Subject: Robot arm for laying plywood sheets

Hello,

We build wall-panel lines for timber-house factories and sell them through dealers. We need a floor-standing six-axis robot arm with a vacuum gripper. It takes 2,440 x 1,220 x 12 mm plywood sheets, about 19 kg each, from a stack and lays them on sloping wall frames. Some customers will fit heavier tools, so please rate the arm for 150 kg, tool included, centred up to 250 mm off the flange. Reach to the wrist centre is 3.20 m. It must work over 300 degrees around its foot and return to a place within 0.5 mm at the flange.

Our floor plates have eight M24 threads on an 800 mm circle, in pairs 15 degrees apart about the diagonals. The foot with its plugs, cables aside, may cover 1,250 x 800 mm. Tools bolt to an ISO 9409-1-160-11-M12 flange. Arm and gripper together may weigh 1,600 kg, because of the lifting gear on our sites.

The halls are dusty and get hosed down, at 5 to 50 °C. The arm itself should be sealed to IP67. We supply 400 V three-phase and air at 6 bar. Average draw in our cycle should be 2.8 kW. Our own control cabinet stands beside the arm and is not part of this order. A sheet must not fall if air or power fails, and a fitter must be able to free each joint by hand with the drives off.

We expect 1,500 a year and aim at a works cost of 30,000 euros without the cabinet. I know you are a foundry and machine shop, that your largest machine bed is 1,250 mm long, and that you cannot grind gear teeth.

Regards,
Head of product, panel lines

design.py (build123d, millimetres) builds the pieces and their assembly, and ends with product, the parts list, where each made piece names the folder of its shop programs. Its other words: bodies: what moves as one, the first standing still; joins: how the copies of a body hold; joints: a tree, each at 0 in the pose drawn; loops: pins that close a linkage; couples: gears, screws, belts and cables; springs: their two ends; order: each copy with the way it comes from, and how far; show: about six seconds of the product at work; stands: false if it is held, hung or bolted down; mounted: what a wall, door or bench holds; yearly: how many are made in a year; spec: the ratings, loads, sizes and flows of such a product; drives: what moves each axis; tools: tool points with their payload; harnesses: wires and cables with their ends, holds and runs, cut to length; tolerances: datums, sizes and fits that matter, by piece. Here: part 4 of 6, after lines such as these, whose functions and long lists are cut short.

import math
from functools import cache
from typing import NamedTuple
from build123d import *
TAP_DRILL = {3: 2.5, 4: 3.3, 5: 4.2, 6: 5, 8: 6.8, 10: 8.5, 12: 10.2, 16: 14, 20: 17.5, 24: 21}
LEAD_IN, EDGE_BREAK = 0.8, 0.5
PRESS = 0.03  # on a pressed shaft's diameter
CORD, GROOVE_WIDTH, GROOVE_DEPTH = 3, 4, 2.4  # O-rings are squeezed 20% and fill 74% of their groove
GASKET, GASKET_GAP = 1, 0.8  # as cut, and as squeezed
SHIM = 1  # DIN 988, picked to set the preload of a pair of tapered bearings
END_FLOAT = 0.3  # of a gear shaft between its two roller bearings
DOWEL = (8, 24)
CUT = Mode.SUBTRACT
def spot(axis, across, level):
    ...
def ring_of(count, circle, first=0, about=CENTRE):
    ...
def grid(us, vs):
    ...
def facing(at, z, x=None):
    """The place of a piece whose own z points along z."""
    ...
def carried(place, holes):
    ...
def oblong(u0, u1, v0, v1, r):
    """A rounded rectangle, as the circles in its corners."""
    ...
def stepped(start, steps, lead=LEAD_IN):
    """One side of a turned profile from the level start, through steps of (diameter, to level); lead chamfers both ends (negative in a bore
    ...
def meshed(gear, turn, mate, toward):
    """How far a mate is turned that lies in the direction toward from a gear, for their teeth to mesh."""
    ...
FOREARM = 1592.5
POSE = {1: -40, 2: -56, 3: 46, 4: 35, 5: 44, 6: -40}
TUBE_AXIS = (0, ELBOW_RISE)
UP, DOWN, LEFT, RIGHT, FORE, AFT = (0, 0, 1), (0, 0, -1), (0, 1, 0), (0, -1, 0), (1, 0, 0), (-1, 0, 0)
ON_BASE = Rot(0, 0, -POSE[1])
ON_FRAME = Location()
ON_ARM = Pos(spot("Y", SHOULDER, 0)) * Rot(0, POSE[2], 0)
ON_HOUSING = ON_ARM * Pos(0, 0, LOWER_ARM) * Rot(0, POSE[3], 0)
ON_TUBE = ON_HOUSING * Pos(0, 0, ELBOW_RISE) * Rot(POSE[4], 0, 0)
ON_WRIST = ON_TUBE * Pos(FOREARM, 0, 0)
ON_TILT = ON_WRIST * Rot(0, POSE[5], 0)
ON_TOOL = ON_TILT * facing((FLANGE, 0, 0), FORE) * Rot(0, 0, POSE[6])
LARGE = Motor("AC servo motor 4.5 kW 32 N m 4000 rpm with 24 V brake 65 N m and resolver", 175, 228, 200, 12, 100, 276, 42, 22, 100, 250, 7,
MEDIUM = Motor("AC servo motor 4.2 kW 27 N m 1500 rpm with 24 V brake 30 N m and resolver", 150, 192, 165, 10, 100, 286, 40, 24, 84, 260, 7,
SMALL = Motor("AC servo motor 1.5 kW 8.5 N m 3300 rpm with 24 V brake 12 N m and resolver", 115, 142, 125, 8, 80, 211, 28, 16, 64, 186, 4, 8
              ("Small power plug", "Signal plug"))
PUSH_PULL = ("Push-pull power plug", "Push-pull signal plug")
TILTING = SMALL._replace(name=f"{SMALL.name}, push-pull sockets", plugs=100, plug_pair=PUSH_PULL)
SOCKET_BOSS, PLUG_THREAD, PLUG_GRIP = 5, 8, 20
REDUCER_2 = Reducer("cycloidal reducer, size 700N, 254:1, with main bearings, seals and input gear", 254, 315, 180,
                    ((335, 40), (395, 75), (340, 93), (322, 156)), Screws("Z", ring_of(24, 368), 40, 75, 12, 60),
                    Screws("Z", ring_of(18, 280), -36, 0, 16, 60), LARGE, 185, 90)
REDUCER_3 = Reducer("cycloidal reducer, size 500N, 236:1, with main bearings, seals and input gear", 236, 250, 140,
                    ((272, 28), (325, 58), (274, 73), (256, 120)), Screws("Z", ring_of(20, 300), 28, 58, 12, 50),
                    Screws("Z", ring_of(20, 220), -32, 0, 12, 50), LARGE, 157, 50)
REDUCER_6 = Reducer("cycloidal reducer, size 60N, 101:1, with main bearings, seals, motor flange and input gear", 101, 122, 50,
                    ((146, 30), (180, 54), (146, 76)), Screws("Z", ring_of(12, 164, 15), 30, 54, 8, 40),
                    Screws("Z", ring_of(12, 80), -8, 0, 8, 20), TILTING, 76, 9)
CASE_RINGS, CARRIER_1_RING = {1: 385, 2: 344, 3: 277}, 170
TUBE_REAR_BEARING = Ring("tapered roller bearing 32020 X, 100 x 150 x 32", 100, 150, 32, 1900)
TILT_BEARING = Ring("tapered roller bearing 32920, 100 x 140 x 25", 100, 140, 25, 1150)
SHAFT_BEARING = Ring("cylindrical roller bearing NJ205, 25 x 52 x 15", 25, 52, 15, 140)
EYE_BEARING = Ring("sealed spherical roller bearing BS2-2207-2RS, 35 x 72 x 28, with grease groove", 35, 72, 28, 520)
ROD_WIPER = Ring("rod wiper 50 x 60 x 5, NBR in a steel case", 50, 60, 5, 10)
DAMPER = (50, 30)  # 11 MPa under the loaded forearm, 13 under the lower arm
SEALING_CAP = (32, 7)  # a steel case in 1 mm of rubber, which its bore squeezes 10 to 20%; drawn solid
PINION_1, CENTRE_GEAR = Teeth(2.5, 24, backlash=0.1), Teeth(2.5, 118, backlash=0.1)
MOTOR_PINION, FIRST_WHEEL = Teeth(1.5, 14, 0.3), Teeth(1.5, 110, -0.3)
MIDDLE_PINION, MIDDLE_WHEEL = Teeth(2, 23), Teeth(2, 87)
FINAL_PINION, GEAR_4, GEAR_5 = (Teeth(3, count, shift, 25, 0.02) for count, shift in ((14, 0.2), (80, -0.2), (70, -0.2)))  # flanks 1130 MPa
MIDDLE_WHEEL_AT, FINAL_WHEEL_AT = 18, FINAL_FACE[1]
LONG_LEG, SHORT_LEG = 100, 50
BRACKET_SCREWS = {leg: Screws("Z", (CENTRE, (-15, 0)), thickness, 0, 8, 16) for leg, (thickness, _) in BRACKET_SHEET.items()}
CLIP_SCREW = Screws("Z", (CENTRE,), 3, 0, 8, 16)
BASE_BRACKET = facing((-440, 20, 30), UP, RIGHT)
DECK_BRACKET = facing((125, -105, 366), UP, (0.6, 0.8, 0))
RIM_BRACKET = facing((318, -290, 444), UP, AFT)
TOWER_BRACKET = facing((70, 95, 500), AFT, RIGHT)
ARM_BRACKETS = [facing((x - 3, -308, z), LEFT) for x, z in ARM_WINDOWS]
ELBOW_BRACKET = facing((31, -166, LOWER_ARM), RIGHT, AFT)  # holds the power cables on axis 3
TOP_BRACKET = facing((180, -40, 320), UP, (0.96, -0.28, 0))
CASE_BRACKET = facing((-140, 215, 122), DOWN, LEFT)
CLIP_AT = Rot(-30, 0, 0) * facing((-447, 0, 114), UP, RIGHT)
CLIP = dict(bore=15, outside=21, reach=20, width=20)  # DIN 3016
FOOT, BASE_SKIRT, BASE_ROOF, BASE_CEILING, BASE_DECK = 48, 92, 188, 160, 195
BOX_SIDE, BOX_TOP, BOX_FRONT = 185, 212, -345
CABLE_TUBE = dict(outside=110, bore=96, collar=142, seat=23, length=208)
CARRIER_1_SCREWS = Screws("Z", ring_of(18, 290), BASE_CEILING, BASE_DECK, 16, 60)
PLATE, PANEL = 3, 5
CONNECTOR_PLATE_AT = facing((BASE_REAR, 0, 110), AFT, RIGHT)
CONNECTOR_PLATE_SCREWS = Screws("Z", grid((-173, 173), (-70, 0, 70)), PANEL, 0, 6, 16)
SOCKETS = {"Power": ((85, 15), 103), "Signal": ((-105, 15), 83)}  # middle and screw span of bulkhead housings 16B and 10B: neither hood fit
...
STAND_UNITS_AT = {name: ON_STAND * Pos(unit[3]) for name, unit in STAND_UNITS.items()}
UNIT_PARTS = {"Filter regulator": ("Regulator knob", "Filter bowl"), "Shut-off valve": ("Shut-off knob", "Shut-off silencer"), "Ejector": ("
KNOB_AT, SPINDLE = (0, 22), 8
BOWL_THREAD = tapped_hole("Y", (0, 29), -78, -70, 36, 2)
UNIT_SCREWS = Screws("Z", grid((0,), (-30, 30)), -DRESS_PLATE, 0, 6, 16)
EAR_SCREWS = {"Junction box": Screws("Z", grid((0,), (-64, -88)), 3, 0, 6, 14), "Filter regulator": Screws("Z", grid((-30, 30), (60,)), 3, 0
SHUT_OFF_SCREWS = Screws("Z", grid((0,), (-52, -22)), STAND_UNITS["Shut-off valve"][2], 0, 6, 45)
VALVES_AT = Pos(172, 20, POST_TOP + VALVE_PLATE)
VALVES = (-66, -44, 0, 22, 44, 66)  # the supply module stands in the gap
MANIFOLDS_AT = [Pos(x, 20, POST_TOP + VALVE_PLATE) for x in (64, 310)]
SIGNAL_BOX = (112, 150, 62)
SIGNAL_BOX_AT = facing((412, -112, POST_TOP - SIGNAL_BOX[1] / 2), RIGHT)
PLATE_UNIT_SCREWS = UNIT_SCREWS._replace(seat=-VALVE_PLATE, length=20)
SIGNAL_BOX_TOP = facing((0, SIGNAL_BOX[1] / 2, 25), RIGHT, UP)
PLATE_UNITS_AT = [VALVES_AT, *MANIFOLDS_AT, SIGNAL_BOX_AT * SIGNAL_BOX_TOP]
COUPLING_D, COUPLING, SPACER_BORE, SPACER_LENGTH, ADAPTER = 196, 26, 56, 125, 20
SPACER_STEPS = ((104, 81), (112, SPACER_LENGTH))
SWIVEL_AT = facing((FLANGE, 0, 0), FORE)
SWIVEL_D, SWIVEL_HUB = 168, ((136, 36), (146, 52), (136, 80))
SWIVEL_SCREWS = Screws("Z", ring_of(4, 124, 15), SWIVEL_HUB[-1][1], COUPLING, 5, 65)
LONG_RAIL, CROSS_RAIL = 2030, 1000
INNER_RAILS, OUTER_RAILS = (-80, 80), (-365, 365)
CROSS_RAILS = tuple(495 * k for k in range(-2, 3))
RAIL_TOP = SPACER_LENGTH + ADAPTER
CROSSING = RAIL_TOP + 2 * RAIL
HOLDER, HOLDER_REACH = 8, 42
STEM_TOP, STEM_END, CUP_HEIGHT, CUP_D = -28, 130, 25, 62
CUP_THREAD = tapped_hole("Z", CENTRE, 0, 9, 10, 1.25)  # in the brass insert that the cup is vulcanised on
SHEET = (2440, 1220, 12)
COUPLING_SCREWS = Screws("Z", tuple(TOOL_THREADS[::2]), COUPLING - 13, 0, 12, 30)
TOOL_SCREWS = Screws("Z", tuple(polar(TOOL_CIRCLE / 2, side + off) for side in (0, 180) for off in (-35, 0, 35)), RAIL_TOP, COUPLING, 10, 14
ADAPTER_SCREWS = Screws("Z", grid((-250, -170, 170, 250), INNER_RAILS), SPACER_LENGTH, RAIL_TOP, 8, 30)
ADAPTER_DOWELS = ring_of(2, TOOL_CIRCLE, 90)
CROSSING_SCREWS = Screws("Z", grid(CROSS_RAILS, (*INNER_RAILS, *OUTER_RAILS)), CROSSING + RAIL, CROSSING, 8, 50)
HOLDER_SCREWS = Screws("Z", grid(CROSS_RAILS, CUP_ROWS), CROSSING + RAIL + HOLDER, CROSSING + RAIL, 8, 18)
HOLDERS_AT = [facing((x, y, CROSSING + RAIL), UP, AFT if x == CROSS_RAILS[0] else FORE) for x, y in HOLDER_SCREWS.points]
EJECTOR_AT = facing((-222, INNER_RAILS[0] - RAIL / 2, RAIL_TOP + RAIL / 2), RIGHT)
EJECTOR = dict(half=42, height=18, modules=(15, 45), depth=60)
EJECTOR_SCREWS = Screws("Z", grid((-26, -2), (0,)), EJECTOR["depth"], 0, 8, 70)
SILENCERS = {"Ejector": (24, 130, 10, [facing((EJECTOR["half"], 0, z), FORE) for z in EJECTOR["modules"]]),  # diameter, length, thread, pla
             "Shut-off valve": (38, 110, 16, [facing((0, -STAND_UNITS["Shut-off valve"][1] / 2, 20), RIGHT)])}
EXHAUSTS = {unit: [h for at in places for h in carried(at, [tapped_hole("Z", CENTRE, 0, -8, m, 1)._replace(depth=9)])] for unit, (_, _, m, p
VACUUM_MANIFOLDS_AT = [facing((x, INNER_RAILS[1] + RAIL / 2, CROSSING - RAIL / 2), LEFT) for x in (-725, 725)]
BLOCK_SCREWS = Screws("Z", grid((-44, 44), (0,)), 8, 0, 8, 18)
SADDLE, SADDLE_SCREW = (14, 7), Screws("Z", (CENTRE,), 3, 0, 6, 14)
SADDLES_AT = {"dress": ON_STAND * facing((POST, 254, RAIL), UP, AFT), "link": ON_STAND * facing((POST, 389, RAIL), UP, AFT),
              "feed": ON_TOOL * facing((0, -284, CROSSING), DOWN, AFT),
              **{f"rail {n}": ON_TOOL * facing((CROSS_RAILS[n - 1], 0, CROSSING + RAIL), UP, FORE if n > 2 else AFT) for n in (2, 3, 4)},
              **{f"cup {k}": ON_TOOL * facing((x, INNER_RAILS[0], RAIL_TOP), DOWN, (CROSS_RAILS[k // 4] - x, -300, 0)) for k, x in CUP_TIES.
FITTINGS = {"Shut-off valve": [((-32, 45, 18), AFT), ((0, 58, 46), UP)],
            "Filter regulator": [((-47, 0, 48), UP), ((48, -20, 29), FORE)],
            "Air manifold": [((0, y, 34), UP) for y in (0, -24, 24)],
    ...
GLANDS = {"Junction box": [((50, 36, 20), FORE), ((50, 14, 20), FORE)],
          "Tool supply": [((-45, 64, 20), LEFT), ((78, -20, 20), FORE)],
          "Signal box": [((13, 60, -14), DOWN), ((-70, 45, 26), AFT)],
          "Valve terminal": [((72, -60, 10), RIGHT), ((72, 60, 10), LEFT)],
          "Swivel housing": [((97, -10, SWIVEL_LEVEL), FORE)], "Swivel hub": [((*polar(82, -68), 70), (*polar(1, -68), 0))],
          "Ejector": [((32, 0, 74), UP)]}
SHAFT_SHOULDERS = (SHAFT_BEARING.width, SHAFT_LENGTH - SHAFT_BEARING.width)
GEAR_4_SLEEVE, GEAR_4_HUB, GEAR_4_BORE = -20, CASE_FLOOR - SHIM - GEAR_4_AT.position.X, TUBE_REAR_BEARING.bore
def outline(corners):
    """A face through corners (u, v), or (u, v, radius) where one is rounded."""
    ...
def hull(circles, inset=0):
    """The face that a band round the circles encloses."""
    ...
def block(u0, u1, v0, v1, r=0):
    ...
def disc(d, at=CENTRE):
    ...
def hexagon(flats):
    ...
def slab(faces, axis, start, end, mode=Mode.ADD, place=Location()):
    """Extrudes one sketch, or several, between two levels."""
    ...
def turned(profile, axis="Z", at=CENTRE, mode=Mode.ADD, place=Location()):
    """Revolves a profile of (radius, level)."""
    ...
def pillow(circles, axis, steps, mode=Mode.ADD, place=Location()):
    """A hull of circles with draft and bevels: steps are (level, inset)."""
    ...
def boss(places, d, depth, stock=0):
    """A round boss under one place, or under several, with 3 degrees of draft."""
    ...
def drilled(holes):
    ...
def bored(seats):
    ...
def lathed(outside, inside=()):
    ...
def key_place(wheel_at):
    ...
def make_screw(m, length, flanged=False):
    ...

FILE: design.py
def make_oil_plug(m=16):
    with BuildPart() as plug:
        lathed(stepped(-0.75 * m, ((m, 0), (m + 5, m / 4))))
        slab(hexagon(m / 2), "Z", -3, m / 4, CUT)
    return plug.part


def make_drain_valve():
    with BuildPart() as valve:
        lathed(stepped(-12, ((16, 8), (20, 24))))
        slab(hexagon(22), "Z", 0, 8)
    return valve.part


def make_grease_nipple():
    with BuildPart() as nipple:
        lathed(stepped(-5.5, ((6, 3), (4, 5.5), (6.5, 9.5))))
        slab(hexagon(7), "Z", 0, 3)
    return nipple.part


def make_damper():
    d, height = DAMPER
    with BuildPart() as damper:
        lathed(((5, -14), (5, 0), (d / 2, 0), (d / 2, height, 4)))
    return damper.part


def make_wrist_damper():
    """Its screws clamp the steel foot that the polyurethane is cast on; drawn as one"""
    with BuildPart() as damper:
        slab(outline(((FORK_BOTTOM, -62), (FORK_BOTTOM + 46, -62, 16), (FORK_BOTTOM + 46, 62, 16), (FORK_BOTTOM, 62))), "Y", -21, 21)
        bored(WRIST_DAMPER_SCREWS.counterbores(FORK_BOTTOM + 46, 15))
        drilled(WRIST_DAMPER_SCREWS.clear())
    return damper.part


def make_hose_clip():
    eye, half = (CLIP["reach"], CLIP["outside"] / 2), CLIP["width"] / 2
    with BuildPart() as clip:
        slab(block(-10, CLIP["reach"] - 2, 0, CLIP_SCREW.seat), "Y", -half, half)
        slab(disc(CLIP["outside"], eye) - disc(CLIP["bore"], eye), "Y", -half, half)
        drilled(CLIP_SCREW.clear())
    return clip.part


def make_socket(name):
    at, span = SOCKETS[name]
    with BuildPart() as socket:
        for half, width, start, end in ((span / 2 + 5, 21.5, PANEL, SOCKET_SCREWS[name].seat), (span / 2 - 5, 21, PANEL, SOCKET_FACE), (span / 2 - 9.5, 17, SOCKET_BACK, PANEL)):
            slab(block(-half, half, -width, width, 4), "Z", start, end)
        drilled(carried(Pos(at).inverse(), SOCKET_SCREWS[name].clear()))
    return socket.part


def make_hood(name):
    half = SOCKETS[name][1] / 2 - 5
    with BuildPart() as hood:
        pillow(oblong(-half, half, -21.5, 21.5, 9), "Z", ((SOCKET_FACE, 0), (SOCKET_FACE + 45, 1), (SOCKET_FACE + 52, 6)))
        slab(hexagon(27), "Z", SOCKET_FACE + 52, HOOD_MOUTH)
    return hood.part


def make_earth_bar():
    """Its terminal screws are drawn as one with it"""
    length, side, pitch, ways = EARTH_BAR.values()
    terminals = [pitch * (k - (ways - 1) / 2) for k in range(ways)]
    with BuildPart() as bar:
        slab(block(-length / 2, length / 2, -side / 2, side / 2), "Z", 0, side)
        slab([disc(6, (x, 0)) for x in terminals], "Z", side, side + 3)
        slab([disc(4.5, (x, side / 2)) for x in terminals], "Y", -side / 2, side / 2, CUT)
        drilled(EARTH_SCREWS.clear())
    return bar.part


def make_air_inlet():
    with BuildPart() as inlet:
        lathed(stepped(INLET_ENDS[0], ((16, INLET_ENDS[1]),)))
        slab(hexagon(22), "Z", PANEL, PANEL + 8)
        slab(disc(7), "Z", *INLET_ENDS, CUT)
    return inlet.part


@cache
def make_lock_nut():
    with BuildPart() as nut:
        slab(hexagon(LOCK_NUT[0]) - disc(16), "Z", 0, LOCK_NUT[1])
    return nut.part


def make_battery():
    with BuildPart() as battery:
        slab(block(-50, 50, -15, 15, 4), "Z", 0, BATTERY_SCREWS.seat)
        slab(block(-15, 15, 1, 20, 7), "X", -32, 32)
        drilled(BATTERY_SCREWS.clear())
    return battery.part


def ports(name):
    """Fittings with hexagon and release ring, and glands with hexagon and domed nut."""
    for at, out in FITTINGS.get(name, ()):
        turned(((0, 0), (6, 0), (6, -1.5), (4.5, -1.5), (4.5, -3), (6, -3), (6, -14), (0, -14)), place=facing(at, out))
        slab(hexagon(13), "Z", -11, -6, place=facing(at, out))
    for at, out in GLANDS.get(name, ()):
        turned(((0, 0), (6.5, 0, 3), (6.5, -16), (0, -16)), place=facing(at, out))
        slab(hexagon(15), "Z", -15, -8, place=facing(at, out))


def ear(name, shape):
    slab(shape, "Z", 0, EAR_SCREWS[name].seat)
    drilled(EAR_SCREWS[name].clear())


def enclosure(name, width, height, depth, r=8):
    """A box with its lid's seam, sunk panel and four screws, and its cable glands."""
    shape = oblong(-width / 2, width / 2, -height / 2, height / 2, r)
    corners = grid((9 - width / 2, width / 2 - 9), (9 - height / 2, height / 2 - 9))
    slab(hull(shape), "Z", 0, depth - 13)
    slab(hull(shape, 1), "Z", depth - 13, depth - 12)
    pillow(shape, "Z", ((depth - 12, 0), (depth - 3, 0.2), (depth, 3)))
    slab(block(16 - width / 2, width / 2 - 16, 16 - height / 2, height / 2 - 16, 4), "Z", depth - 1, depth, CUT)
    slab([disc(9, p) - disc(7, p) for p in corners], "Z", depth - 4, depth, CUT)
    slab([Pos(p) * hexagon(3) for p in corners], "Z", depth - 2, depth, CUT)
    ports(name)


def make_junction_box():
    with BuildPart() as box:
        enclosure("Junction box", *STAND_UNITS["Junction box"][:3])
        ear("Junction box", block(-14, 14, -98, -40, 6))
    return box.part


def make_tool_supply():
    with BuildPart() as box:
        enclosure("Tool supply", *STAND_UNITS["Tool supply"][:3])
        drilled(UNIT_SCREWS.tapped())
    return box.part


def make_signal_box():
    with BuildPart() as box:
        enclosure("Signal box", *SIGNAL_BOX, 10)
        drilled(carried(SIGNAL_BOX_TOP, PLATE_UNIT_SCREWS.tapped()))
    return box.part


def make_filter_regulator():
    width, height, depth, _ = STAND_UNITS["Filter regulator"]
    half, top, axis = width / 2, height / 2, (0, depth / 2)
    with BuildPart() as unit:
        pillow(oblong(-half, half, 0, depth, 12), "Y", ((-top, 5), (5 - top, 0), (top - 12, 0), (top, 8)))
        turned(((0, -top - 30), (25, -top - 30, 4), (27, 5 - top), (0, 5 - top)), "Y", axis)  # bowl guard
        turned(((0, depth), (22, depth), (22, depth + 14, 2), (19, depth + 14), (19, depth + 11), (0, depth + 11)), at=(0, 4))  # gauge
        slab(hull(((0, 4, 2.5), (10, 15, 0.6))), "Z", depth + 11, depth + 12)
        slab(block(-half - 18, 4 - half, -9, 9, 4), "Z", 20, 38)  # outlet elbow
        slab(disc(SPINDLE + PRESS, axis), "Y", top, top + 15)
        drilled([BOWL_THREAD])
        ports("Filter regulator")
        ear("Filter regulator", outline(((-20, 20), (20, 20), (half + 2, 50), (half + 2, 70, 5), (-half - 2, 70, 5), (-half - 2, 50))))
    return unit.part


def make_regulator_knob():
    _, height, depth, _ = STAND_UNITS["Filter regulator"]
    foot, axis = height / 2, (0, depth / 2)
    with BuildPart() as knob:
        turned(((0, foot), (17, foot), (17, foot + 8), (22, foot + 8), (21, foot + 34, 4), (0, foot + 34)), "Y", axis)
        slab([disc(6, p) for p in ring_of(12, 46, 15, axis)], "Y", foot + 12, foot + 34, CUT)
        slab(disc(SPINDLE, axis), "Y", foot, foot + 16, CUT)
    return knob.part


def make_filter_bowl():
    (_, top, axis), r = BOWL_THREAD.at, BOWL_THREAD.tap / 2
    with BuildPart() as sump:
        turned(((0, top + 7), (r, top + 7), (r, top), (21, top), (20, top - 30, 12), (6, top - 30), (6, top - 42, 2), (0, top - 42)), "Y", (0, axis))
    return sump.part


def make_shut_off_valve():
    width, height, depth, _ = STAND_UNITS["Shut-off valve"]
    with BuildPart() as valve:
        pillow(oblong(-width / 2, width / 2, -height / 2, height / 2, 6), "Z", ((0, 0), (depth - 3, 0), (depth, 3)))
        slab(block(-width, width, -9, -7), "Z", depth - 5, depth, CUT)  # joint of valve and soft-start module
        ports("Shut-off valve")
        slab(disc(SPINDLE + PRESS, KNOB_AT), "Z", depth, depth + 7)
        drilled([*SHUT_OFF_SCREWS.clear(), *EXHAUSTS["Shut-off valve"]])
    return valve.part


def make_shut_off_knob():
    """Its wing has the hole for a padlock."""
    foot = STAND_UNITS["Shut-off valve"][2]
    with BuildPart() as knob:
        turned(((0, foot), (25, foot), (24, foot + 10, 3), (0, foot + 10)), at=KNOB_AT)
        pillow(oblong(-20, 20, -6, 6, 5), "Z", ((foot + 10, 0), (foot + 26, 1.5)), place=Pos(KNOB_AT))
        slab(disc(8, (9, foot + 18)), "Y", -8, 8, CUT, Pos(KNOB_AT))
        slab(disc(SPINDLE, KNOB_AT), "Z", foot, foot + 8, CUT)
    return knob.part


def make_silencer(unit):
    d, length, m, _ = SILENCERS[unit]
    with BuildPart() as silencer:
        turned(((0, -7), (m / 2, -7), (m / 2, 0), (d / 3, 0), (d / 3, 8), (d / 2, 8, 2), (d / 2, length, 4), (0, length)))
        slab([Rot(0, 0, turn) * block(d / 2 - 2, d / 2 + 1, -1.2, 1.2) for turn in range(20, 360, 45)], "Z", 0.3 * length, 0.9 * length, CUT)
    return silencer.part


def make_valve_terminal():
    with BuildPart() as terminal:
        slab(block(-84, 84, -46, 46, 3), "Z", 0, 20)
        slab([block(x - 10, x + 10, -38, 38, 2) for x in (*VALVES, -22)], "Z", 20, 44)
        slab([block(x - 7, x + 7, -11, 11, 2) for x in VALVES], "Z", 44, 58)  # solenoids
        for x in VALVES[:-1]:  # the spare working ports, each with its fitting and blanking plug
            slab(Pos(x, 10) * hexagon(13), "Y", -46, -52)
            turned(((0, -52), (5.5, -52), (5.5, -59), (3, -59), (3, -68, 1), (0, -68)), "Y", (x, 10))
        turned(((0, -46), (8, -46), (8, -52), (6, -72, 2), (0, -72)), "Y", (-22, 10))  # exhaust silencer
        ports("Valve terminal")
        drilled(PLATE_UNIT_SCREWS.tapped())
    return terminal.part


def make_air_manifold():
    with BuildPart() as manifold:
        pillow(oblong(-14, 14, -40, 40, 3), "Z", ((0, 0), (22, 0), (24, 2)))
        slab(Pos(0, 11) * hexagon(14), "Y", -45, 45)  # end plugs
        ports("Air manifold")
        drilled(PLATE_UNIT_SCREWS.tapped())
    return manifold.part


def make_ejector():
    """Two modules side by side, each with its two solenoids."""
    half, height, modules, depth = EJECTOR.values()
    with BuildPart() as ejector:
        slab(block(1 - half, half - 1, 1 - height, height - 1, 3), "Z", 0, depth)
        for z, start, stop in zip(modules, (0, depth / 2 + 0.5), (depth / 2 - 0.5, depth)):
            slab(block(-half, half, -height, height, 4), "Z", start, stop)
            slab([block(y - 6, y + 6, z - 10, z + 10, 2) for y in (-7, 7)], "X", -half - 22, -half)
        ports("Ejector")
        drilled([*EJECTOR_SCREWS.clear(), *EXHAUSTS["Ejector"]])
    return ejector.part


def make_vacuum_manifold():
    with BuildPart() as manifold:
        slab(block(-56, 56, -15, 15, 4), "Z", 0, BLOCK_SCREWS.seat)
        pillow(oblong(-30, 30, -15, 15, 3), "Z", ((BLOCK_SCREWS.seat, 0), (94, 0), (96, 2)))
        ports("Vacuum manifold")
        drilled(BLOCK_SCREWS.clear())
    return manifold.part


def make_swivel_hub():
    with BuildPart() as hub:
        lathed(stepped(COUPLING, SWIVEL_HUB), stepped(COUPLING, ((SPACER_STEPS[0][0] + 0.2, SWIVEL_SCREWS.seat),), -LEAD_IN))
        ports("Swivel hub")
        drilled(SWIVEL_SCREWS.clear())
    return hub.part


def make_swivel_housing():
    start, stop = SWIVEL_LEVEL - 16, SWIVEL_LEVEL + 16
    (bore, before), (collar, after), _ = SWIVEL_HUB
    with BuildPart() as housing:
        lathed(stepped(start, ((SWIVEL_D, stop),), 2), stepped(start, ((bore + 0.1, before - 0.05), (collar + 0.1, after + 0.05), (bore + 0.1, stop)), 0))
        boss(SWIVEL_AT.inverse() * STAY_AT * Pos(STAY_SCREWS.points[2]), 18, 24)
        ports("Swivel housing")
        drilled(carried(SWIVEL_AT.inverse(), [SWIVEL_THREAD]))
    return housing.part


def make_hose_clamp():
    """Its two halves are drawn as one"""
    r = CLIP["bore"] / 2
    with BuildPart() as clamp:
        slab(block(-20, 20, -32, 32, 5), "Z", 0, CLAMP_HEIGHT)
        turned(((0, -20), (r + 3, -20), (r, -12), (r, 12), (r + 3, 20), (0, 20)), "X", (0, CLAMP_HEIGHT / 2), CUT)
        drilled(CLAMP_SCREWS.clear())
    return clamp.part


def make_tie_saddle():
    aside, height = SADDLE
    with BuildPart() as saddle:
        slab(block(-7, 7, -7, aside + 4, 3), "Z", 0, SADDLE_SCREW.seat)
        slab(block(-6, 6, 0, height) - block(-3, 3, SADDLE_SCREW.seat, height - 2), "Y", aside - 3, aside + 3)
        drilled(SADDLE_SCREW.clear())
    return saddle.part


def make_slot_nut(m=8):
    """Under the rail's face at z = 0, in a slot along x."""
    side = ((4, -1), (4, -SLOT_LIP), (8, -SLOT_LIP), (8, -7.5), (4.8, -11))
    with BuildPart() as nut:
        slab(outline((*side[::-1], *((-u, v) for u, v in side))), "X", -11, 11)
        slab(disc(m), "Z", -12, 0, CUT)
    return nut.part


def make_end_cap(cells):
    with BuildPart() as cap:
        slab(block(-RAIL / 2, RAIL / 2, 0, cells * RAIL, 3), "X", 0, 4)
        slab([disc(TAP_DRILL[8] + PRESS, (0, RAIL * (k + 0.5))) for k in range(cells)], "X", -10, 0)
    return cap.part


def make_spring_stem():
    with BuildPart() as stem:
        lathed(stepped(STEM_TOP, ((12, -8), (16, 50), (13, STEM_END - 22), (10, STEM_END - 16), (17, STEM_END), (CUP_THREAD.tap, STEM_END + 8))))
        slab(hexagon(22), "Z", HOLDER, HOLDER + 6)
        slab(disc(4), "Z", STEM_TOP, STEM_END + 8, CUT)
    return stem.part


def make_suction_cup():
    """Drawn as one with its threaded insert"""
    r, bore = CUP_D / 2, CUP_THREAD.tap / 2
    with BuildPart() as cup:
        turned(((bore, 0), (12, 0), (13, 5), (r - 5, 9), (r - 5, 12), (r - 12, 15), (r, CUP_HEIGHT - 2), (r, CUP_HEIGHT), (r - 4, CUP_HEIGHT),
                (r - 17, 15), (r - 11, 11), (bore, CUP_THREAD.thread)))
    return cup.part


def make_plywood_sheet():
    with BuildPart() as sheet:
        Box(*SHEET, align=(Align.CENTER, Align.CENTER, Align.MIN))
    return sheet.part


# ================================================================ where the copies stand
LINKS = {"base": ON_BASE, "frame": ON_FRAME, "lower arm": ON_ARM, "arm housing": ON_HOUSING, "forearm": ON_TUBE, "tilt": ON_TILT, "tool": ON_TOOL}
AT_WRIST = Pos(FOREARM, 0, 0)
MOTORS = {1: (LARGE, "frame", MOTOR_1_AT), 2: (LARGE, "frame", MOTOR_2_AT), 3: (LARGE, "arm housing", MOTOR_3_AT),
          4: (MEDIUM, "arm housing", MOTOR_4_AT), 5: (SMALL, "forearm", AT_WRIST * MOTOR_5_AT), 6: (TILTING, "tilt", MOTOR_6_AT)}
MOTOR_KINDS = {LARGE: "Large", MEDIUM: "Medium", SMALL: "Small", TILTING: "Axis 6"}
MOTOR_SIZES = MOTOR_KINDS | {TILTING: "Small"}  # of its cover, O-rings and screws
MOTOR_COPY = {1: 1, 2: 2, 3: 3, 4: 1, 5: 1, 6: 2}

# Each gear shaft is turned so that its teeth stand in the gaps of the gear that it drives.
SHAFT_4_TURN = meshed(GEAR_4, POSE[4], FINAL_PINION, TRAIN_4_ANGLE)
FINAL_5_TURN = meshed(GEAR_5, -POSE[5], FINAL_PINION, 180)
MIDDLE_5_TURN = meshed(MIDDLE_WHEEL, FINAL_5_TURN, MIDDLE_PINION, 180)

SHAFTS = {"centre gear": Location(),
          "shaft 4": ON_HOUSING * facing(spot("X", SHAFT_4, CASE_JOINT - SHAFT_BEARING.width), FORE) * Rot(0, 0, SHAFT_4_TURN),
          "final shaft 5": ON_WRIST * facing(spot("Y", FINAL_SHAFT_5, GEAR_FLOOR + SHAFT_BEARING.width), RIGHT) * Rot(0, 0, FINAL_5_TURN),
          "middle shaft 5": ON_WRIST * facing(spot("Y", MIDDLE_SHAFT_5, GEAR_FLOOR + SHAFT_BEARING.width), RIGHT) * Rot(0, 0, MIDDLE_5_TURN),
          "rotor 1": Pos(*MOTOR_1, MOTOR_1_SEAT) * Rot(0, 0, meshed(CENTRE_GEAR, 0, PINION_1, MOTOR_1_ANGLE)),
          "rotor 2": MOTOR_2_AT,
          "rotor 3": ON_HOUSING * MOTOR_3_AT,
          "rotor 4": ON_HOUSING * facing(MOTOR_4_AT.position, FORE) * Rot(0, 0, meshed(FIRST_WHEEL, SHAFT_4_TURN, MOTOR_PINION, TRAIN_4_ANGLE)),
          "rotor 5": ON_WRIST * facing(MOTOR_5_AT.position, LEFT) * Rot(0, 0, -meshed(FIRST_WHEEL, MIDDLE_5_TURN, MOTOR_PINION, 180)),
          "rotor 6": ON_TILT * MOTOR_6_AT}
BODIES = {**LINKS, **SHAFTS, "balancer": ON_BALANCER, "balancer rod": ON_BALANCER}
PLACES = {}  # piece: [(body, place in the product), ...]
SCREWS = {}  # piece: its Screws
O_RINGS = {}  # piece: its bore
SPRINGS = ("Outer spring", "Middle spring", "Inner spring")


def stand(piece, body, *places):
    PLACES.setdefault(piece, []).extend((body, BODIES[body] * at) for at in places or [Location()])


def fasten(piece, body, screws, *places):
    SCREWS[piece] = screws
    stand(piece, body, *(at * head for at in places or [Location()] for head in screws.places))


def o_ring(piece, body, bore, at):
    O_RINGS[piece] = bore
    stand(piece, body, at)


def face_seal(piece, body, bore, at, face, side):
    o_ring(piece, body, bore, at * Pos(0, 0, face + side * GROOVE_DEPTH / 2))


def bearing(name, shaft, housing, at, play=0):
    """at: in the frame of the shaft's body."""
    for ring, body, shift in (("inner", shaft, 0), ("outer", housing, play)):
        PLACES.setdefault(f"{name} {ring} ring", []).append((body, BODIES[shaft] * at * Pos(0, 0, shift)))


def slot_nuts(screws, turn, *places):
    return [at * head * Pos(0, 0, -abs(screws.joint - screws.seat)) * Rot(0, 0, turn) for at in places or [Location()] for head in screws.places]


stand("Base", "base")
stand("Cable tube", "base", Pos(0, 0, BASE_CEILING))
o_ring("Cable tube O-ring", "base", CABLE_TUBE["outside"], Pos(0, 0, TUBE_SEAT - GROOVE_WIDTH + CORD / 2))
stand("Reducer 1 carrier", "base")
face_seal("Carrier 1 O-ring", "base", CARRIER_1_RING, Location(), BASE_DECK, 1)  # the face has flange sealant too
fasten("Carrier 1 screw", "base", CARRIER_1_SCREWS)
stand("Connector plate", "base", CONNECTOR_PLATE_AT)
fasten("Connector plate screw", "base", CONNECTOR_PLATE_SCREWS, CONNECTOR_PLATE_AT)
for name, (at, _) in SOCKETS.items():
    stand(f"{name} socket", "base", CONNECTOR_PLATE_AT * Pos(at))
    stand(f"{name} hood", "base", CONNECTOR_PLATE_AT * Pos(at))
    fasten("Socket screw", "base", SOCKET_SCREWS[name], CONNECTOR_PLATE_AT)
stand("Air inlet", "base", CONNECTOR_PLATE_AT * Pos(AIR_INLET))
stand("Inlet nut", "base", CONNECTOR_PLATE_AT * facing((*AIR_INLET, 0), DOWN))
stand("Earth bar", "base", EARTH_AT)
fasten("Earth screw", "base", EARTH_SCREWS, EARTH_AT)
stand("Screen comb", "base", COMB_AT)
fasten("Comb screw", "base", COMB_SCREWS, COMB_AT)
stand("Drain valve", "base", BASE_DRAIN)
stand("Rear cover", "base", Pos(0, 0, BOX_TOP))
fasten("Rear cover screw", "base", REAR_COVER_SCREWS)

stand("Frame", "frame")
stand("Reducer 1 case", "frame")
face_seal("Case 1 O-ring", "frame", CASE_RINGS[1], Location(), TURNTABLE, -1)
stand("Centre gear", "centre gear")
fasten("Case 1 screw", "frame", CASE_1_SCREWS)
stand("Turntable seal", "frame", facing((0, 0, FRAME_DECK), DOWN))
stand("Stop pin", "frame", STOP_PIN_AT)
stand("Stop pin screw", "frame", STOP_PIN_AT * DOG_SCREW_AT)
stand("Axis 1 pinion", "rotor 1")
stand("Board cover", "frame", BOARD_COVER_AT)
fasten("Board cover screw", "frame", BOARD_COVER_SCREWS, BOARD_COVER_AT)
for name, at, pattern in (("Measuring board", MEASURING_BOARD_AT, MEASURING_BOARD_SCREWS), ("Brake release board", BRAKE_BOARD_AT, BRAKE_BOARD_SCREWS),
                          ("Battery", BATTERY_AT, BATTERY_SCREWS)):
    stand(name, "frame", BOARD_COVER_AT * at)
    fasten("Board screw", "frame", pattern, BOARD_COVER_AT * at)
stand("Board cover gasket", "frame", BOARD_BOX_AT * SQUEEZED)
stand("Button membrane", "frame", BOARD_COVER_AT * GUARD_AT * SQUEEZED)
for name, (at, _, _) in CABLE_ENTRIES.items():
    stand(f"{name} cable grommet", "frame", at)
stand("Button guard", "frame", BOARD_COVER_AT * GUARD_AT * Pos(0, 0, GASKET_GAP))
fasten("Guard screw", "frame", GUARD_SCREWS, BOARD_COVER_AT * GUARD_AT)

for n, unit, fixed, at, driven, output in ((2, REDUCER_2, "frame", REDUCER_2_AT, "lower arm", CARRIER_2_AT),
                                           (3, REDUCER_3, "arm housing", REDUCER_3_AT, "lower arm", CARRIER_3_AT),
                                           (6, REDUCER_6, "tilt", REDUCER_6_AT, "tool", CARRIER_6_AT)):
    stand(f"Reducer {n} case", fixed, at)
    stand(f"Reducer {n} carrier", driven, output)
    stand(f"Reducer {n} input gear", f"rotor {n}", Pos(0, 0, -unit.motor_at))
    fasten(f"Case {n} screw", fixed, unit.case_screws, at)
    fasten(f"Carrier {n} screw", driven, unit.output_screws, output)
    if n in CASE_RINGS:
        face_seal(f"Case {n} O-ring", fixed, CASE_RINGS[n], at, unit.case_screws.joint, -1)

for n, (unit, link, at) in MOTORS.items():
    kind, size = MOTOR_KINDS[unit], MOTOR_SIZES[unit]
    for part in ("stator", "brake", "resolver"):
        stand(f"{kind} motor {part}", link, at)
    for plug, socket in unit.sockets().items():
        stand(plug, link, at * socket)
    stand(f"{kind} motor rotor", f"rotor {n}")
    stand(f"{size} motor cover", link, at * Pos(0, 0, unit.length))
    face_seal(f"{size} flange O-ring", link, unit.flange_ring, at, 0, 1)
    face_seal(f"{size} cover O-ring", link, unit.box_ring, at, unit.length, -1)
    fasten(f"{size} motor screw", link, unit.screws(), at)
    fasten(f"{size} cover screw", link, unit.cover(), at * Pos(0, 0, unit.length))

stand("Cradle", "frame", *CRADLES_AT)
fasten("Cradle screw", "frame", CRADLE_SCREWS, *CRADLES_AT)
stand("Balancer housing", "balancer")
for side in (-1, 1):
    bearing("Cradle bearing", "balancer", "frame", facing((side * TRUNNION_ROOT, 0, 0), (side, 0, 0)))
stand("End plate", "balancer", Pos(0, 0, CAN_REAR - END_PLATE))
fasten("End plate screw", "balancer", END_PLATE_SCREWS)
stand("Guide sleeve", "balancer", Pos(0, 0, CAN_FRONT))
fasten("Sleeve screw", "balancer", SLEEVE_SCREWS, Pos(0, 0, CAN_FRONT))
stand("Rod wiper", "balancer", Pos(0, 0, CAN_FRONT + SLEEVE["lip"] - ROD_WIPER.width))
stand("Grease nipple", "balancer", Pos(0, 0, CAN_FRONT) * SLEEVE_NIPPLE)
for name in SPRINGS:
    stand(name, "balancer", Pos(0, 0, PISTON_AT))
stand("Piston", "balancer rod", Pos(0, 0, PISTON_AT))
fasten("Piston screw", "balancer rod", PISTON_SCREW, Pos(0, 0, PISTON_AT))
stand("Balancer rod", "balancer rod", Pos(0, 0, PISTON_AT + ROD_SEAT))
stand("Eye stud", "balancer rod", Pos(0, 0, eye_distance(POSE[2]) - EYE_NECK + 35))
stand("Rod eye", "balancer rod", Pos(0, 0, eye_distance(POSE[2])))
stand("Grease nipple", "balancer rod", Pos(0, 0, eye_distance(POSE[2])) * EYE_NIPPLE)
bearing("Eye bearing", "lower arm", "balancer rod", facing(spot("Y", EYE, BALANCER_Y - EYE_BEARING.width / 2), LEFT))

stand("Lower arm", "lower arm")
stand("Eye pin", "lower arm", facing(spot("Y", EYE, EARS[1][0] + PIN_PILOT), RIGHT))
stand("Eye spacer", "lower arm", facing(spot("Y", EYE, EARS[1][0]), RIGHT))
stand("Damper", "lower arm", *ARM_DAMPERS)

stand("Arm housing", "arm housing")
stand("Gear case cover", "arm housing")
fasten("Gear case screw", "arm housing", CASE_SCREWS)
stand("Forearm grommet", "arm housing", FOREARM_GROMMET_AT)
stand("Dowel", "arm housing", *(facing(spot("X", p, CASE_JOINT + 12), AFT) for p in CASE_DOWELS))
stand("Cable cap", "arm housing", CAP_AT)
fasten("Cap screw", "arm housing", CAP_SCREWS, CAP_AT)
stand("Tube front seal", "arm housing", facing(spot("X", TUBE_AXIS, HOUSING_NOSE), AFT))
stand("Tube rear seal", "arm housing", facing(spot("X", TUBE_AXIS, CASE_JOINT - 16), FORE))
bearing("Tube front bearing", "forearm", "arm housing", facing((FRONT_BEARING_AT, 0, 0), FORE))
bearing("Tube rear bearing", "forearm", "arm housing", facing((CASE_FLOOR, 0, 0), FORE))
stand("Forearm tube", "forearm")
stand("Axis 4 gear", "forearm", GEAR_4_AT)
stand("Bearing shim", "forearm", GEAR_4_AT * Pos(0, 0, GEAR_4_HUB))
o_ring("Gear 4 O-ring", "forearm", round(TUBE_REAR_BEARING.bore - 2 * GROOVE_DEPTH), GEAR_4_AT * Pos(0, 0, GEAR_4_SCREWS.joint + GROOVE_WIDTH - CORD / 2))
fasten("Gear 4 screw", "forearm", GEAR_4_SCREWS, GEAR_4_AT)
stand("Tube cover gasket", "forearm", *(at * Pos(0, 0, (FOAM_GAP - FOAM) / 2) for at in TUBE_COVERS_AT))
stand("Tube cover", "forearm", *(at * Pos(0, 0, FOAM_GAP) for at in TUBE_COVERS_AT))
fasten("Tube cover screw", "forearm", TUBE_COVER_SCREWS, *TUBE_COVERS_AT)
stand("Arm extension", "forearm")
fasten("Tube flange screw", "forearm", TUBE_SCREWS)
fasten("Wrist flange screw", "forearm", WRIST_SCREWS)
stand("Dowel", "forearm", *(facing(spot("X", FLANGE_DOWEL, x - 12), FORE) for x in (TUBE_JOINT, WRIST_JOINT)),
      *(AT_WRIST * facing(spot("Y", p, GEAR_JOINT + 12), RIGHT) for p in GEAR_COVER_DOWELS))

for body, link, shaft, wheel, at in (("shaft 4", "arm housing", "Final pinion shaft", "First wheel", FINAL_WHEEL_AT),
                                     ("final shaft 5", "forearm", "Final pinion shaft", "Middle wheel", FINAL_WHEEL_AT),
                                     ("middle shaft 5", "forearm", "Middle pinion shaft", "First wheel", MIDDLE_WHEEL_AT)):
    stand(shaft, body)
    stand(wheel, body, Pos(0, 0, at))
    stand("Key", body, key_place(at))
    for z, outward in zip(SHAFT_SHOULDERS, (DOWN, UP)):
        in_cover = outward == (DOWN if body == "shaft 4" else UP)
        bearing("Shaft bearing", body, link, facing((0, 0, z), outward), END_FLOAT * in_cover)
for link, place, axis, shaft, sleeve, seats in (("arm housing", Location(), "X", SHAFT_4, SLEEVE_4, ((CASE_JOINT - END_FLOAT, AFT), (CASE_FLOOR, FORE))),
                                                ("forearm", AT_WRIST, "Y", FINAL_SHAFT_5, SLEEVE_5, ((GEAR_FLOOR, LEFT), (GEAR_ROOF - END_FLOAT, RIGHT)))):
    stand("Eccentric sleeve", link, *(place * facing(spot(axis, sleeve, level), outward, spot(axis, shaft, 0) - spot(axis, sleeve, 0)) for level, outward in seats))
stand("Axis 4 pinion", "rotor 4")
stand("Motor pinion", "rotor 5")

for name in ("Wrist housing", "Wrist gear cover", "Wrist damper"):
    stand(name, "forearm", AT_WRIST)
stand("Cable cover gasket", "forearm", AT_WRIST * facing((0, CABLE_JOINT + GASKET_GAP, 0), RIGHT) * SQUEEZED)
stand("Wrist cable cover", "forearm", AT_WRIST * Pos(0, GASKET_GAP, 0))
stand("Heat shield", "forearm", AT_WRIST * MOTOR_5_AT * SHIELD_AT)
fasten("Shield screw", "forearm", SHIELD_SCREWS, AT_WRIST * MOTOR_5_AT * SHIELD_AT)
fasten("Gear cover screw", "forearm", GEAR_COVER_SCREWS, AT_WRIST)
fasten("Cable cover screw", "forearm", CABLE_COVER_SCREWS, AT_WRIST * Pos(0, GASKET_GAP, 0))
fasten("Wrist damper screw", "forearm", WRIST_DAMPER_SCREWS, AT_WRIST)
stand("Tilt seal", "forearm", *(AT_WRIST * at * Pos(0, 0, FORK + 0.5 - TRUNNION_AT) for at in TRUNNIONS_AT))
stand("Grease seal", "forearm", AT_WRIST * facing((0, TILT_BOSSES[1] - 1, 0), RIGHT))
for at in TRUNNIONS_AT:
    bearing("Tilt bearing", "tilt", "forearm", at * Pos(0, 0, TILT_BEARING_AT - TRUNNION_AT))
stand("Tilt housing", "tilt")
stand("Wrist grommet", "tilt", TRUNNIONS_AT[1] * Pos(0, 0, ROUND_GROMMET_DEPTH + 4))
stand("Trunnion", "tilt", *TRUNNIONS_AT)
stand("Axis 5 gear", "tilt", TRUNNIONS_AT[0])
stand("Sealing cap", "tilt", TRUNNIONS_AT[0] * Pos(0, 0, GEAR_5_SCREWS.seat - SEALING_CAP[1]))
stand("Sealing cap", "balancer", Pos(0, 0, CAN_REAR - END_PLATE))
face_seal("Gear 5 O-ring", "tilt", TILT_BEARING.bore, TRUNNIONS_AT[0], TRUNNION["length"], 1)
stand("Bearing shim", "tilt", *(at * Pos(0, 0, TRUNNION["shoulder"] - SHIM) for at in TRUNNIONS_AT))
fasten("Gear 5 screw", "tilt", GEAR_5_SCREWS, TRUNNIONS_AT[0])
fasten("Trunnion screw", "tilt", TRUNNION_SCREWS, TRUNNIONS_AT[1])
stand("Tool disc", "tool")
stand("Dowel", "tool", CARRIER_6_AT * facing((*DISC_DOWEL, DOWEL[1] / 2), DOWN),
      *(Pos(*p, z - DOWEL[1] / 2) for z in (SPACER_LENGTH, COUPLING) for p in ADAPTER_DOWELS))
stand("Small oil plug", "tool", *(CARRIER_6_AT * at for at in CARRIER_6_PLUGS))
stand("Drain valve", "frame", LEVEL_1, DRAIN_2)
stand("Oil plug", "frame", *FRAME_PLUGS)
stand("Oil plug", "arm housing", *HOUSING_PLUGS, *CASE_PLUGS)
stand("Oil plug", "forearm", AT_WRIST * WRIST_PLUG, AT_WRIST * CHEEK_PLUG)

for leg, link, at in (("Long", "base", BASE_BRACKET), ("Long", "frame", DECK_BRACKET), ("Long", "frame", RIM_BRACKET),
                      *(("Long", "lower arm", at) for at in ARM_BRACKETS), ("Short", "frame", TOWER_BRACKET), ("Short", "arm housing", TOP_BRACKET),
                      ("Short", "arm housing", CASE_BRACKET), ("Long", "lower arm", ELBOW_BRACKET)):
    stand(f"{leg} cable bracket", link, at)
    fasten(f"{leg} bracket screw", link, BRACKET_SCREWS[LONG_LEG if leg == "Long" else SHORT_LEG], at)

stand("Hose clip", "forearm", AT_WRIST * CLIP_AT)
fasten("Clip screw", "forearm", CLIP_SCREW, AT_WRIST * CLIP_AT)
stand("Hose clamp", "forearm", AT_WRIST * Pos(0, GASKET_GAP, 0) * CLAMP_AT)
fasten("Clamp screw", "forearm", CLAMP_SCREWS, AT_WRIST * Pos(0, GASKET_GAP, 0) * CLAMP_AT)
stand("Dress foot", "frame", CRADLES_AT[0] * facing((0, DRESS_SCREWS.joint, 0), RIGHT))
stand("Dress arm", "frame", CRADLES_AT[0] * facing((0, DRESS_SCREWS.seat, 0), RIGHT))
stand("Air stand", "frame", CRADLES_AT[1] * facing((0, STAND_SCREWS.seat, 0), RIGHT))
fasten("Dress foot screw", "frame", DRESS_SCREWS, CRADLES_AT[0])
fasten("Dress arm screw", "frame", DRESS_ARM_SCREWS, CRADLES_AT[0])
fasten("Stand screw", "frame", STAND_SCREWS, CRADLES_AT[1])
stand("Stand post", "frame", *POSTS_AT)
stand("Stand beam", "frame", BEAM_AT)
fasten("Post screw", "frame", POST_SCREWS, ON_STAND)
fasten("Beam screw", "frame", BEAM_SCREWS, BEAM_AT)
stand("Post nut", "frame", *slot_nuts(POST_SCREWS, 90, ON_STAND), *slot_nuts(BEAM_SCREWS, 90, BEAM_AT))
for name, at in STAND_UNITS_AT.items():
    stand(name, "frame", at)
for name in UNIT_PARTS["Filter regulator"]:
    stand(name, "frame", STAND_UNITS_AT["Filter regulator"])
stand("Shut-off knob", "frame", STAND_UNITS_AT["Shut-off valve"])
stand("Shut-off silencer", "frame", STAND_UNITS_AT["Shut-off valve"] * SILENCERS["Shut-off valve"][3][0])
fasten("Unit screw", "frame", UNIT_SCREWS, STAND_UNITS_AT["Tool supply"])
for name, screw, pattern, turn in (("Filter regulator", "Ear screw", EAR_SCREWS["Filter regulator"], 0), ("Junction box", "Ear screw", EAR_SCREWS["Junction box"], 90),
                                   ("Shut-off valve", "Shut-off screw", SHUT_OFF_SCREWS, 90)):
    fasten(screw, "frame", pattern, STAND_UNITS_AT[name])
    stand("Unit nut", "frame", *slot_nuts(pattern, turn, STAND_UNITS_AT[name]))
stand("Valve plate", "arm housing", Pos(0, 0, POST_TOP))
fasten("Valve plate screw", "arm housing", VALVE_PLATE_SCREWS)
stand("Valve terminal", "arm housing", VALVES_AT)
stand("Air manifold", "arm housing", *MANIFOLDS_AT)
stand("Signal box", "arm housing", SIGNAL_BOX_AT)
fasten("Plate unit screw", "arm housing", PLATE_UNIT_SCREWS, *PLATE_UNITS_AT)

stand("Tool dowel", "tool", Pos(*TOOL_DOWEL, -12))
stand("Coupling ring", "tool")
fasten("Coupling screw", "tool", COUPLING_SCREWS)
stand("Swivel hub", "tool")
fasten("Swivel screw", "tool", SWIVEL_SCREWS)
stand("Swivel housing", "tilt", SWIVEL_AT)
stand("Swivel stay", "tilt", STAY_AT)
fasten("Stay screw", "tilt", STAY_SCREWS, STAY_AT)
stand("Gripper spacer", "tool")
stand("Adapter plate", "tool", Pos(0, 0, SPACER_LENGTH))
fasten("Tool screw", "tool", TOOL_SCREWS)
for name, rows, top in (("Inner", INNER_RAILS, RAIL_TOP), ("Outer", OUTER_RAILS, CROSSING - RAIL)):
    stand(f"{name} rail", "tool", *(Pos(0, y, top) for y in rows))
    stand(f"{name} rail cap", "tool", *(Pos(0, y, top) * Rot(0, 0, turn) * Pos(LONG_RAIL / 2, 0, 0) for turn in (0, 180) for y in rows))
stand("Cross rail", "tool", *(Pos(x, 0, CROSSING) * Rot(0, 0, 90) for x in CROSS_RAILS))
stand("Cross rail cap", "tool", *(Pos(x, 0, CROSSING) * Rot(0, 0, turn) * Pos(CROSS_RAIL / 2, 0, 0) for turn in (90, 270) for x in CROSS_RAILS))
fasten("Adapter screw", "tool", ADAPTER_SCREWS)
fasten("Crossing screw", "tool", CROSSING_SCREWS)
fasten("Holder screw", "tool", HOLDER_SCREWS)
fasten("Ejector screw", "tool", EJECTOR_SCREWS, EJECTOR_AT)
fasten("Block screw", "tool", BLOCK_SCREWS, *VACUUM_MANIFOLDS_AT)
stand("Long rail nut", "tool", *slot_nuts(ADAPTER_SCREWS, 0), *slot_nuts(CROSSING_SCREWS, 0), *slot_nuts(EJECTOR_SCREWS, 0, EJECTOR_AT),
      *slot_nuts(BLOCK_SCREWS, 0, *VACUUM_MANIFOLDS_AT))
stand("Cross rail nut", "tool", *slot_nuts(HOLDER_SCREWS, 90))
stand("Cup holder", "tool", *HOLDERS_AT)
stand("Spring stem", "tool", *(at * Pos(HOLDER_REACH, 0, 0) for at in HOLDERS_AT))
stand("Stem nut", "tool", *(at * facing((HOLDER_REACH, 0, 0), DOWN) for at in HOLDERS_AT))
stand("Suction cup", "tool", *(at * Pos(HOLDER_REACH, 0, STEM_END) for at in HOLDERS_AT))
stand("Ejector", "tool", EJECTOR_AT)
stand("Ejector silencer", "tool", *(EJECTOR_AT * at for at in SILENCERS["Ejector"][3]))
stand("Vacuum manifold", "tool", *VACUUM_MANIFOLDS_AT)
for key, at in SADDLES_AT.items():
    link, slot = ("frame", UP) if key in ("dress", "link") else ("tool", FORE if "cup" in key else LEFT)
    seat = Plane(BODIES[link].inverse() * at)
    stand("Tie saddle", link, seat.location)
    fasten("Saddle screw", link, SADDLE_SCREW, seat.location)
    stand("Saddle nut", link, facing(seat.origin, seat.z_dir, slot))
stand("Plywood sheet", "tool", Pos(0, 0, CROSSING + RAIL + STEM_END + CUP_HEIGHT))


def placed(piece, shape):
    return [at * shape for _, at in PLACES[piece]]


def screwed(piece):
    return placed(piece, make_screw(SCREWS[piece].m, SCREWS[piece].length, piece in ("Crossing screw", "Beam screw", "Earth screw", "Comb screw")))


def copies(piece, *numbers):
    return [f"{piece}-{n}" for n in numbers or range(1, len(PLACES[piece]) + 1)]

def motor_part(n, part):
    motor = MOTORS[n][0]
    return f"{MOTOR_KINDS[motor]} motor {part}-{n if motor is LARGE else 1}"


def place_of(copy):
    piece, _, number = copy.rpartition("-")
    return PLACES[piece][int(number) - 1][1]


def point(place, at=(0, 0, 0)):
    return [round(v, 3) for v in (place * Pos(at)).position]


def way(place, direction):
    return [round(v, 6) for v in ((place * Pos(direction)).position - place.position).normalized()]


# ================================================================ order of assembly
def put(piece, side=UP, travel=60, *numbers):
    """Copies of a piece come from that side of their own frame."""
    names = copies(piece, *numbers)
    return {"put": names, "from": way(place_of(names[0]), side), "travel": travel}


def put_unit(pieces, side, travel, number=1):
    return {**put(pieces[0], side, travel, number), "put": [f"{piece}-{number}" for piece in pieces]}


def put_whole(unit):
    return {**put(unit), "put": [copy for piece in (unit, *UNIT_PARTS.get(unit, ())) for copy in copies(piece)]}


def put_bearing(name, side, travel, number=1):
    return put_unit([f"{name} inner ring", f"{name} outer ring"], side, travel, number)


def drive(piece, pattern=0):
    """Drives the screws of one pattern, or of all."""
    count = len(SCREWS[piece].points)
    return put(piece, UP, SCREWS[piece].length + 2, *(range((pattern - 1) * count + 1, pattern * count + 1) if pattern else ()))


def drive_from_outside(piece):
    """Flange screws behind a collar come in square to the axis, each from its own side."""
    return [{"put": [copy], "path": [[(SCREWS[piece].length + 2) * v for v in way(ON_TUBE, AFT)], [80 * v for v in way(ON_TUBE, spot("X", p, 0))]]}
            for copy, p in zip(copies(piece), SCREWS[piece].points)]


def plug_in(plug, number):
    """Those of motor 5 come in through the open cable cheek, and those of motor 6 through the trunnion."""
    if PLACES[plug][number - 1][0] != MOTORS[5][1]:
        return put(plug, UP, 90 if plug in PUSH_PULL else PLUG_THREAD + 2, number)
    moves = ((PLUG_THREAD + 2, 0, 0), (0, 60, 0))
    return {"put": copies(plug, number), "path": [list((ON_WRIST * Pos(move)).position - ON_WRIST.position) for move in moves]}


def group(name, steps, place, side, travel):
    return [{"group": name, "steps": steps}, {"put": ["@" + name], "from": way(place, side), "travel": travel}]


def put_reducer(n):
    return put_unit([f"Reducer {n} case", f"Reducer {n} carrier"], DOWN, 230)


def fit_reducer(n):
    return [put(f"Case {n} O-ring", DOWN, 80), put_reducer(n), drive(f"Case {n} screw")]


def fit_motor(n, pinion, travel=90, more=()):
    size, number = MOTOR_SIZES[MOTORS[n][0]], MOTOR_COPY[n]
    motor = {"put": [motor_part(n, part) for part in ("stator", "rotor", "brake", "resolver")]}
    on_the_bench = [motor, put(pinion, DOWN, 40), put(f"{size} flange O-ring", DOWN, 90, number), *more]
    return [*group(f"motor {n}", on_the_bench, SHAFTS[f"rotor {n}"], UP, travel), drive(f"{size} motor screw", number),
            put(f"{size} cover O-ring", UP, 20, number), put(f"{size} motor cover", UP, 20, number), drive(f"{size} cover screw", number)]


def fit_shaft(number, shaft, wheel, wheel_side, side):
    """The bearings come apart: their inner rings are pressed on at the bench, and slide into the rollers."""
    steps = [{"put": [shaft]}, put("Key", UP, 15, number), {"put": [wheel], "from": way(place_of(shaft), wheel_side), "travel": 45},
             *(put("Shaft bearing inner ring", UP, 20, 2 * number - k) for k in (1, 0))]
    return group(f"gear shaft {number}", steps, place_of(shaft), side, 110)


def fit_race(number, travel):
    """The outer ring of a shaft bearing, after its sleeve if it has one."""
    return [put(piece, DOWN, travel, number) for piece in ("Eccentric sleeve", "Shaft bearing outer ring") if number <= len(PLACES[piece])]


def fit_trunnion(number):
    """Its shim and its bearing's inner ring go on at the bench."""
    steps = [{"put": [f"Trunnion-{number}"]}, put("Bearing shim", DOWN, 60, number + 1), put("Tilt bearing inner ring", DOWN, 60, number)]
    return group(f"trunnion {number}", steps, place_of(f"Trunnion-{number}"), UP, 80)


def fit_saddles(*numbers):
    return [put("Tie saddle", UP, 20, *numbers), put("Saddle screw", UP, 20, *numbers)]


def fit_bracket(leg, number, travel=60):
    return [put(f"{leg} cable bracket", UP, travel, number), drive(f"{leg} bracket screw", number)]


def fit(piece, screws, side=UP, travel=60):
    return [put(piece, side, travel), drive(screws)]


TURNTABLE_STEPS = [{"put": ["Frame-1"]}, put("Case 1 O-ring", DOWN), put_unit(["Reducer 1 case", "Reducer 1 carrier", "Centre gear"], DOWN, 80),
                   drive("Case 1 screw"), put("Stop pin"), put("Stop pin screw", UP, 30), put("Turntable seal", DOWN, 30)]
LOWER_ARM_STEPS = [{"put": ["Lower arm-1"]}, *(put("Damper", UP, 30, n) for n in (1, 2, 3, 4)), *fit_bracket("Long", 4, 180), *fit_bracket("Long", 5, 180)]
# A press closes the springs, and a distance tool holds the rod out until the eye is pinned; neither is drawn
BALANCER_STEPS = [{"put": ["Balancer housing-1"]}, *fit("Guide sleeve", "Sleeve screw", UP, 120), put("Rod wiper", UP, 20), put("Grease nipple", UP, 10, 1),
                  *(put(name, DOWN, 520) for name in SPRINGS),
                  *group("piston", [{"put": ["Balancer rod-1"]}, *fit("Piston", "Piston screw", DOWN)], ON_BALANCER, DOWN, 700),
                  *fit("End plate", "End plate screw", DOWN), put("Sealing cap", DOWN, 20, 2), put("Eye stud"),
                  *group("eye", [{"put": ["Rod eye-1"]}, put_bearing("Eye bearing", UP, 40), put("Grease nipple", UP, 10, 2)], ON_BALANCER, UP, 50), put("Eye spacer", DOWN, 30),
                  *(put_bearing("Cradle bearing", UP, 45, n) for n in (1, 2)), put("Cradle", RIGHT, 60, 1), put("Cradle", LEFT, 60, 2)]
TUBE_STEPS = [{"put": ["Forearm tube-1"]}, put("Dowel", UP, 25, 3),
              *(step for n in (1, 2) for step in (put("Tube cover gasket", UP, 60, n), put("Tube cover", UP, 60, n), drive("Tube cover screw", n)))]
# Front bearing and seal are pressed into the open nose; the tube is chilled, and slides through them
HOUSING_STEPS = [{"put": ["Arm housing-1"]}, *fit_reducer(3), put_bearing("Tube front bearing", UP, 80), put("Tube front seal", DOWN, 30),
                 *group("tube", TUBE_STEPS, ON_TUBE, FORE, 460), put_bearing("Tube rear bearing", DOWN, 110),
                 put("Bearing shim", DOWN, 90, 1), *fit_race(2, 90), *fit_shaft(1, "Final pinion shaft-1", "First wheel-1", UP, DOWN),
                 put("Gear 4 O-ring", DOWN, 90), *fit("Axis 4 gear", "Gear 4 screw", DOWN, 90),
                 put("Dowel", UP, 25, 1, 2),
                 *group("gear case cover", [{"put": ["Gear case cover-1"]}, put("Tube rear seal", UP, 30), *fit_race(1, 30)], ON_HOUSING, AFT, 40), drive("Gear case screw"),
                 put("Oil plug", UP, 20, 6, 7, 8), put("Oil plug", UP, 20, 9, 10), *fit_bracket("Short", 2), *fit_bracket("Short", 3, 20),
                 *fit_motor(3, "Reducer 3 input gear"), *fit_motor(4, "Axis 4 pinion")]
WRIST_STEPS = [{"put": ["Wrist housing-1"]}, *fit("Wrist damper", "Wrist damper screw", FORE), *(put("Tilt seal", UP, 70, n) for n in (1, 2)),
               *(put("Tilt bearing outer ring", UP, 60, n) for n in (1, 2)), *fit_race(3, 70), *fit_race(5, 70),
               *group("tilt unit", [{"put": ["Tilt housing-1"]},
                                    *group("drive 6", [put_reducer(6), *fit_motor(6, "Reducer 6 input gear")], ON_TILT, FORE, 260), drive("Case 6 screw")], ON_WRIST, FORE, 320),
               *fit_trunnion(1), *fit_trunnion(2), drive("Trunnion screw"), put("Grease seal", DOWN, 30),
               put("Gear 5 O-ring"), *fit("Axis 5 gear", "Gear 5 screw"), put("Sealing cap", UP, 20, 1),
               *fit_shaft(3, "Middle pinion shaft-1", "First wheel-2", DOWN, UP), *fit_shaft(2, "Final pinion shaft-2", "Middle wheel-1", UP, UP),
               put("Dowel", UP, 25, 5, 6), *group("wrist gear cover", [{"put": ["Wrist gear cover-1"]}, *fit_race(4, 50), *fit_race(6, 50)], ON_WRIST, RIGHT, 60),
               drive("Gear cover screw"), *(put("Oil plug", UP, 20, n) for n in (11, 12)),
               *fit_motor(5, "Motor pinion", 300, fit("Heat shield", "Shield screw")),
               put("Small oil plug", UP, 15),
               *group("tool disc", [{"put": ["Tool disc-1"]}, put("Dowel", DOWN, 25, 7), put("Tool dowel")], ON_TOOL, UP, 60), drive("Carrier 6 screw")]
BOARD_STEPS = [{"put": ["Board cover-1"]}, put("Measuring board"), put("Brake release board"), put("Battery"), drive("Board screw"),
               put("Button membrane"), *fit("Button guard", "Guard screw")]
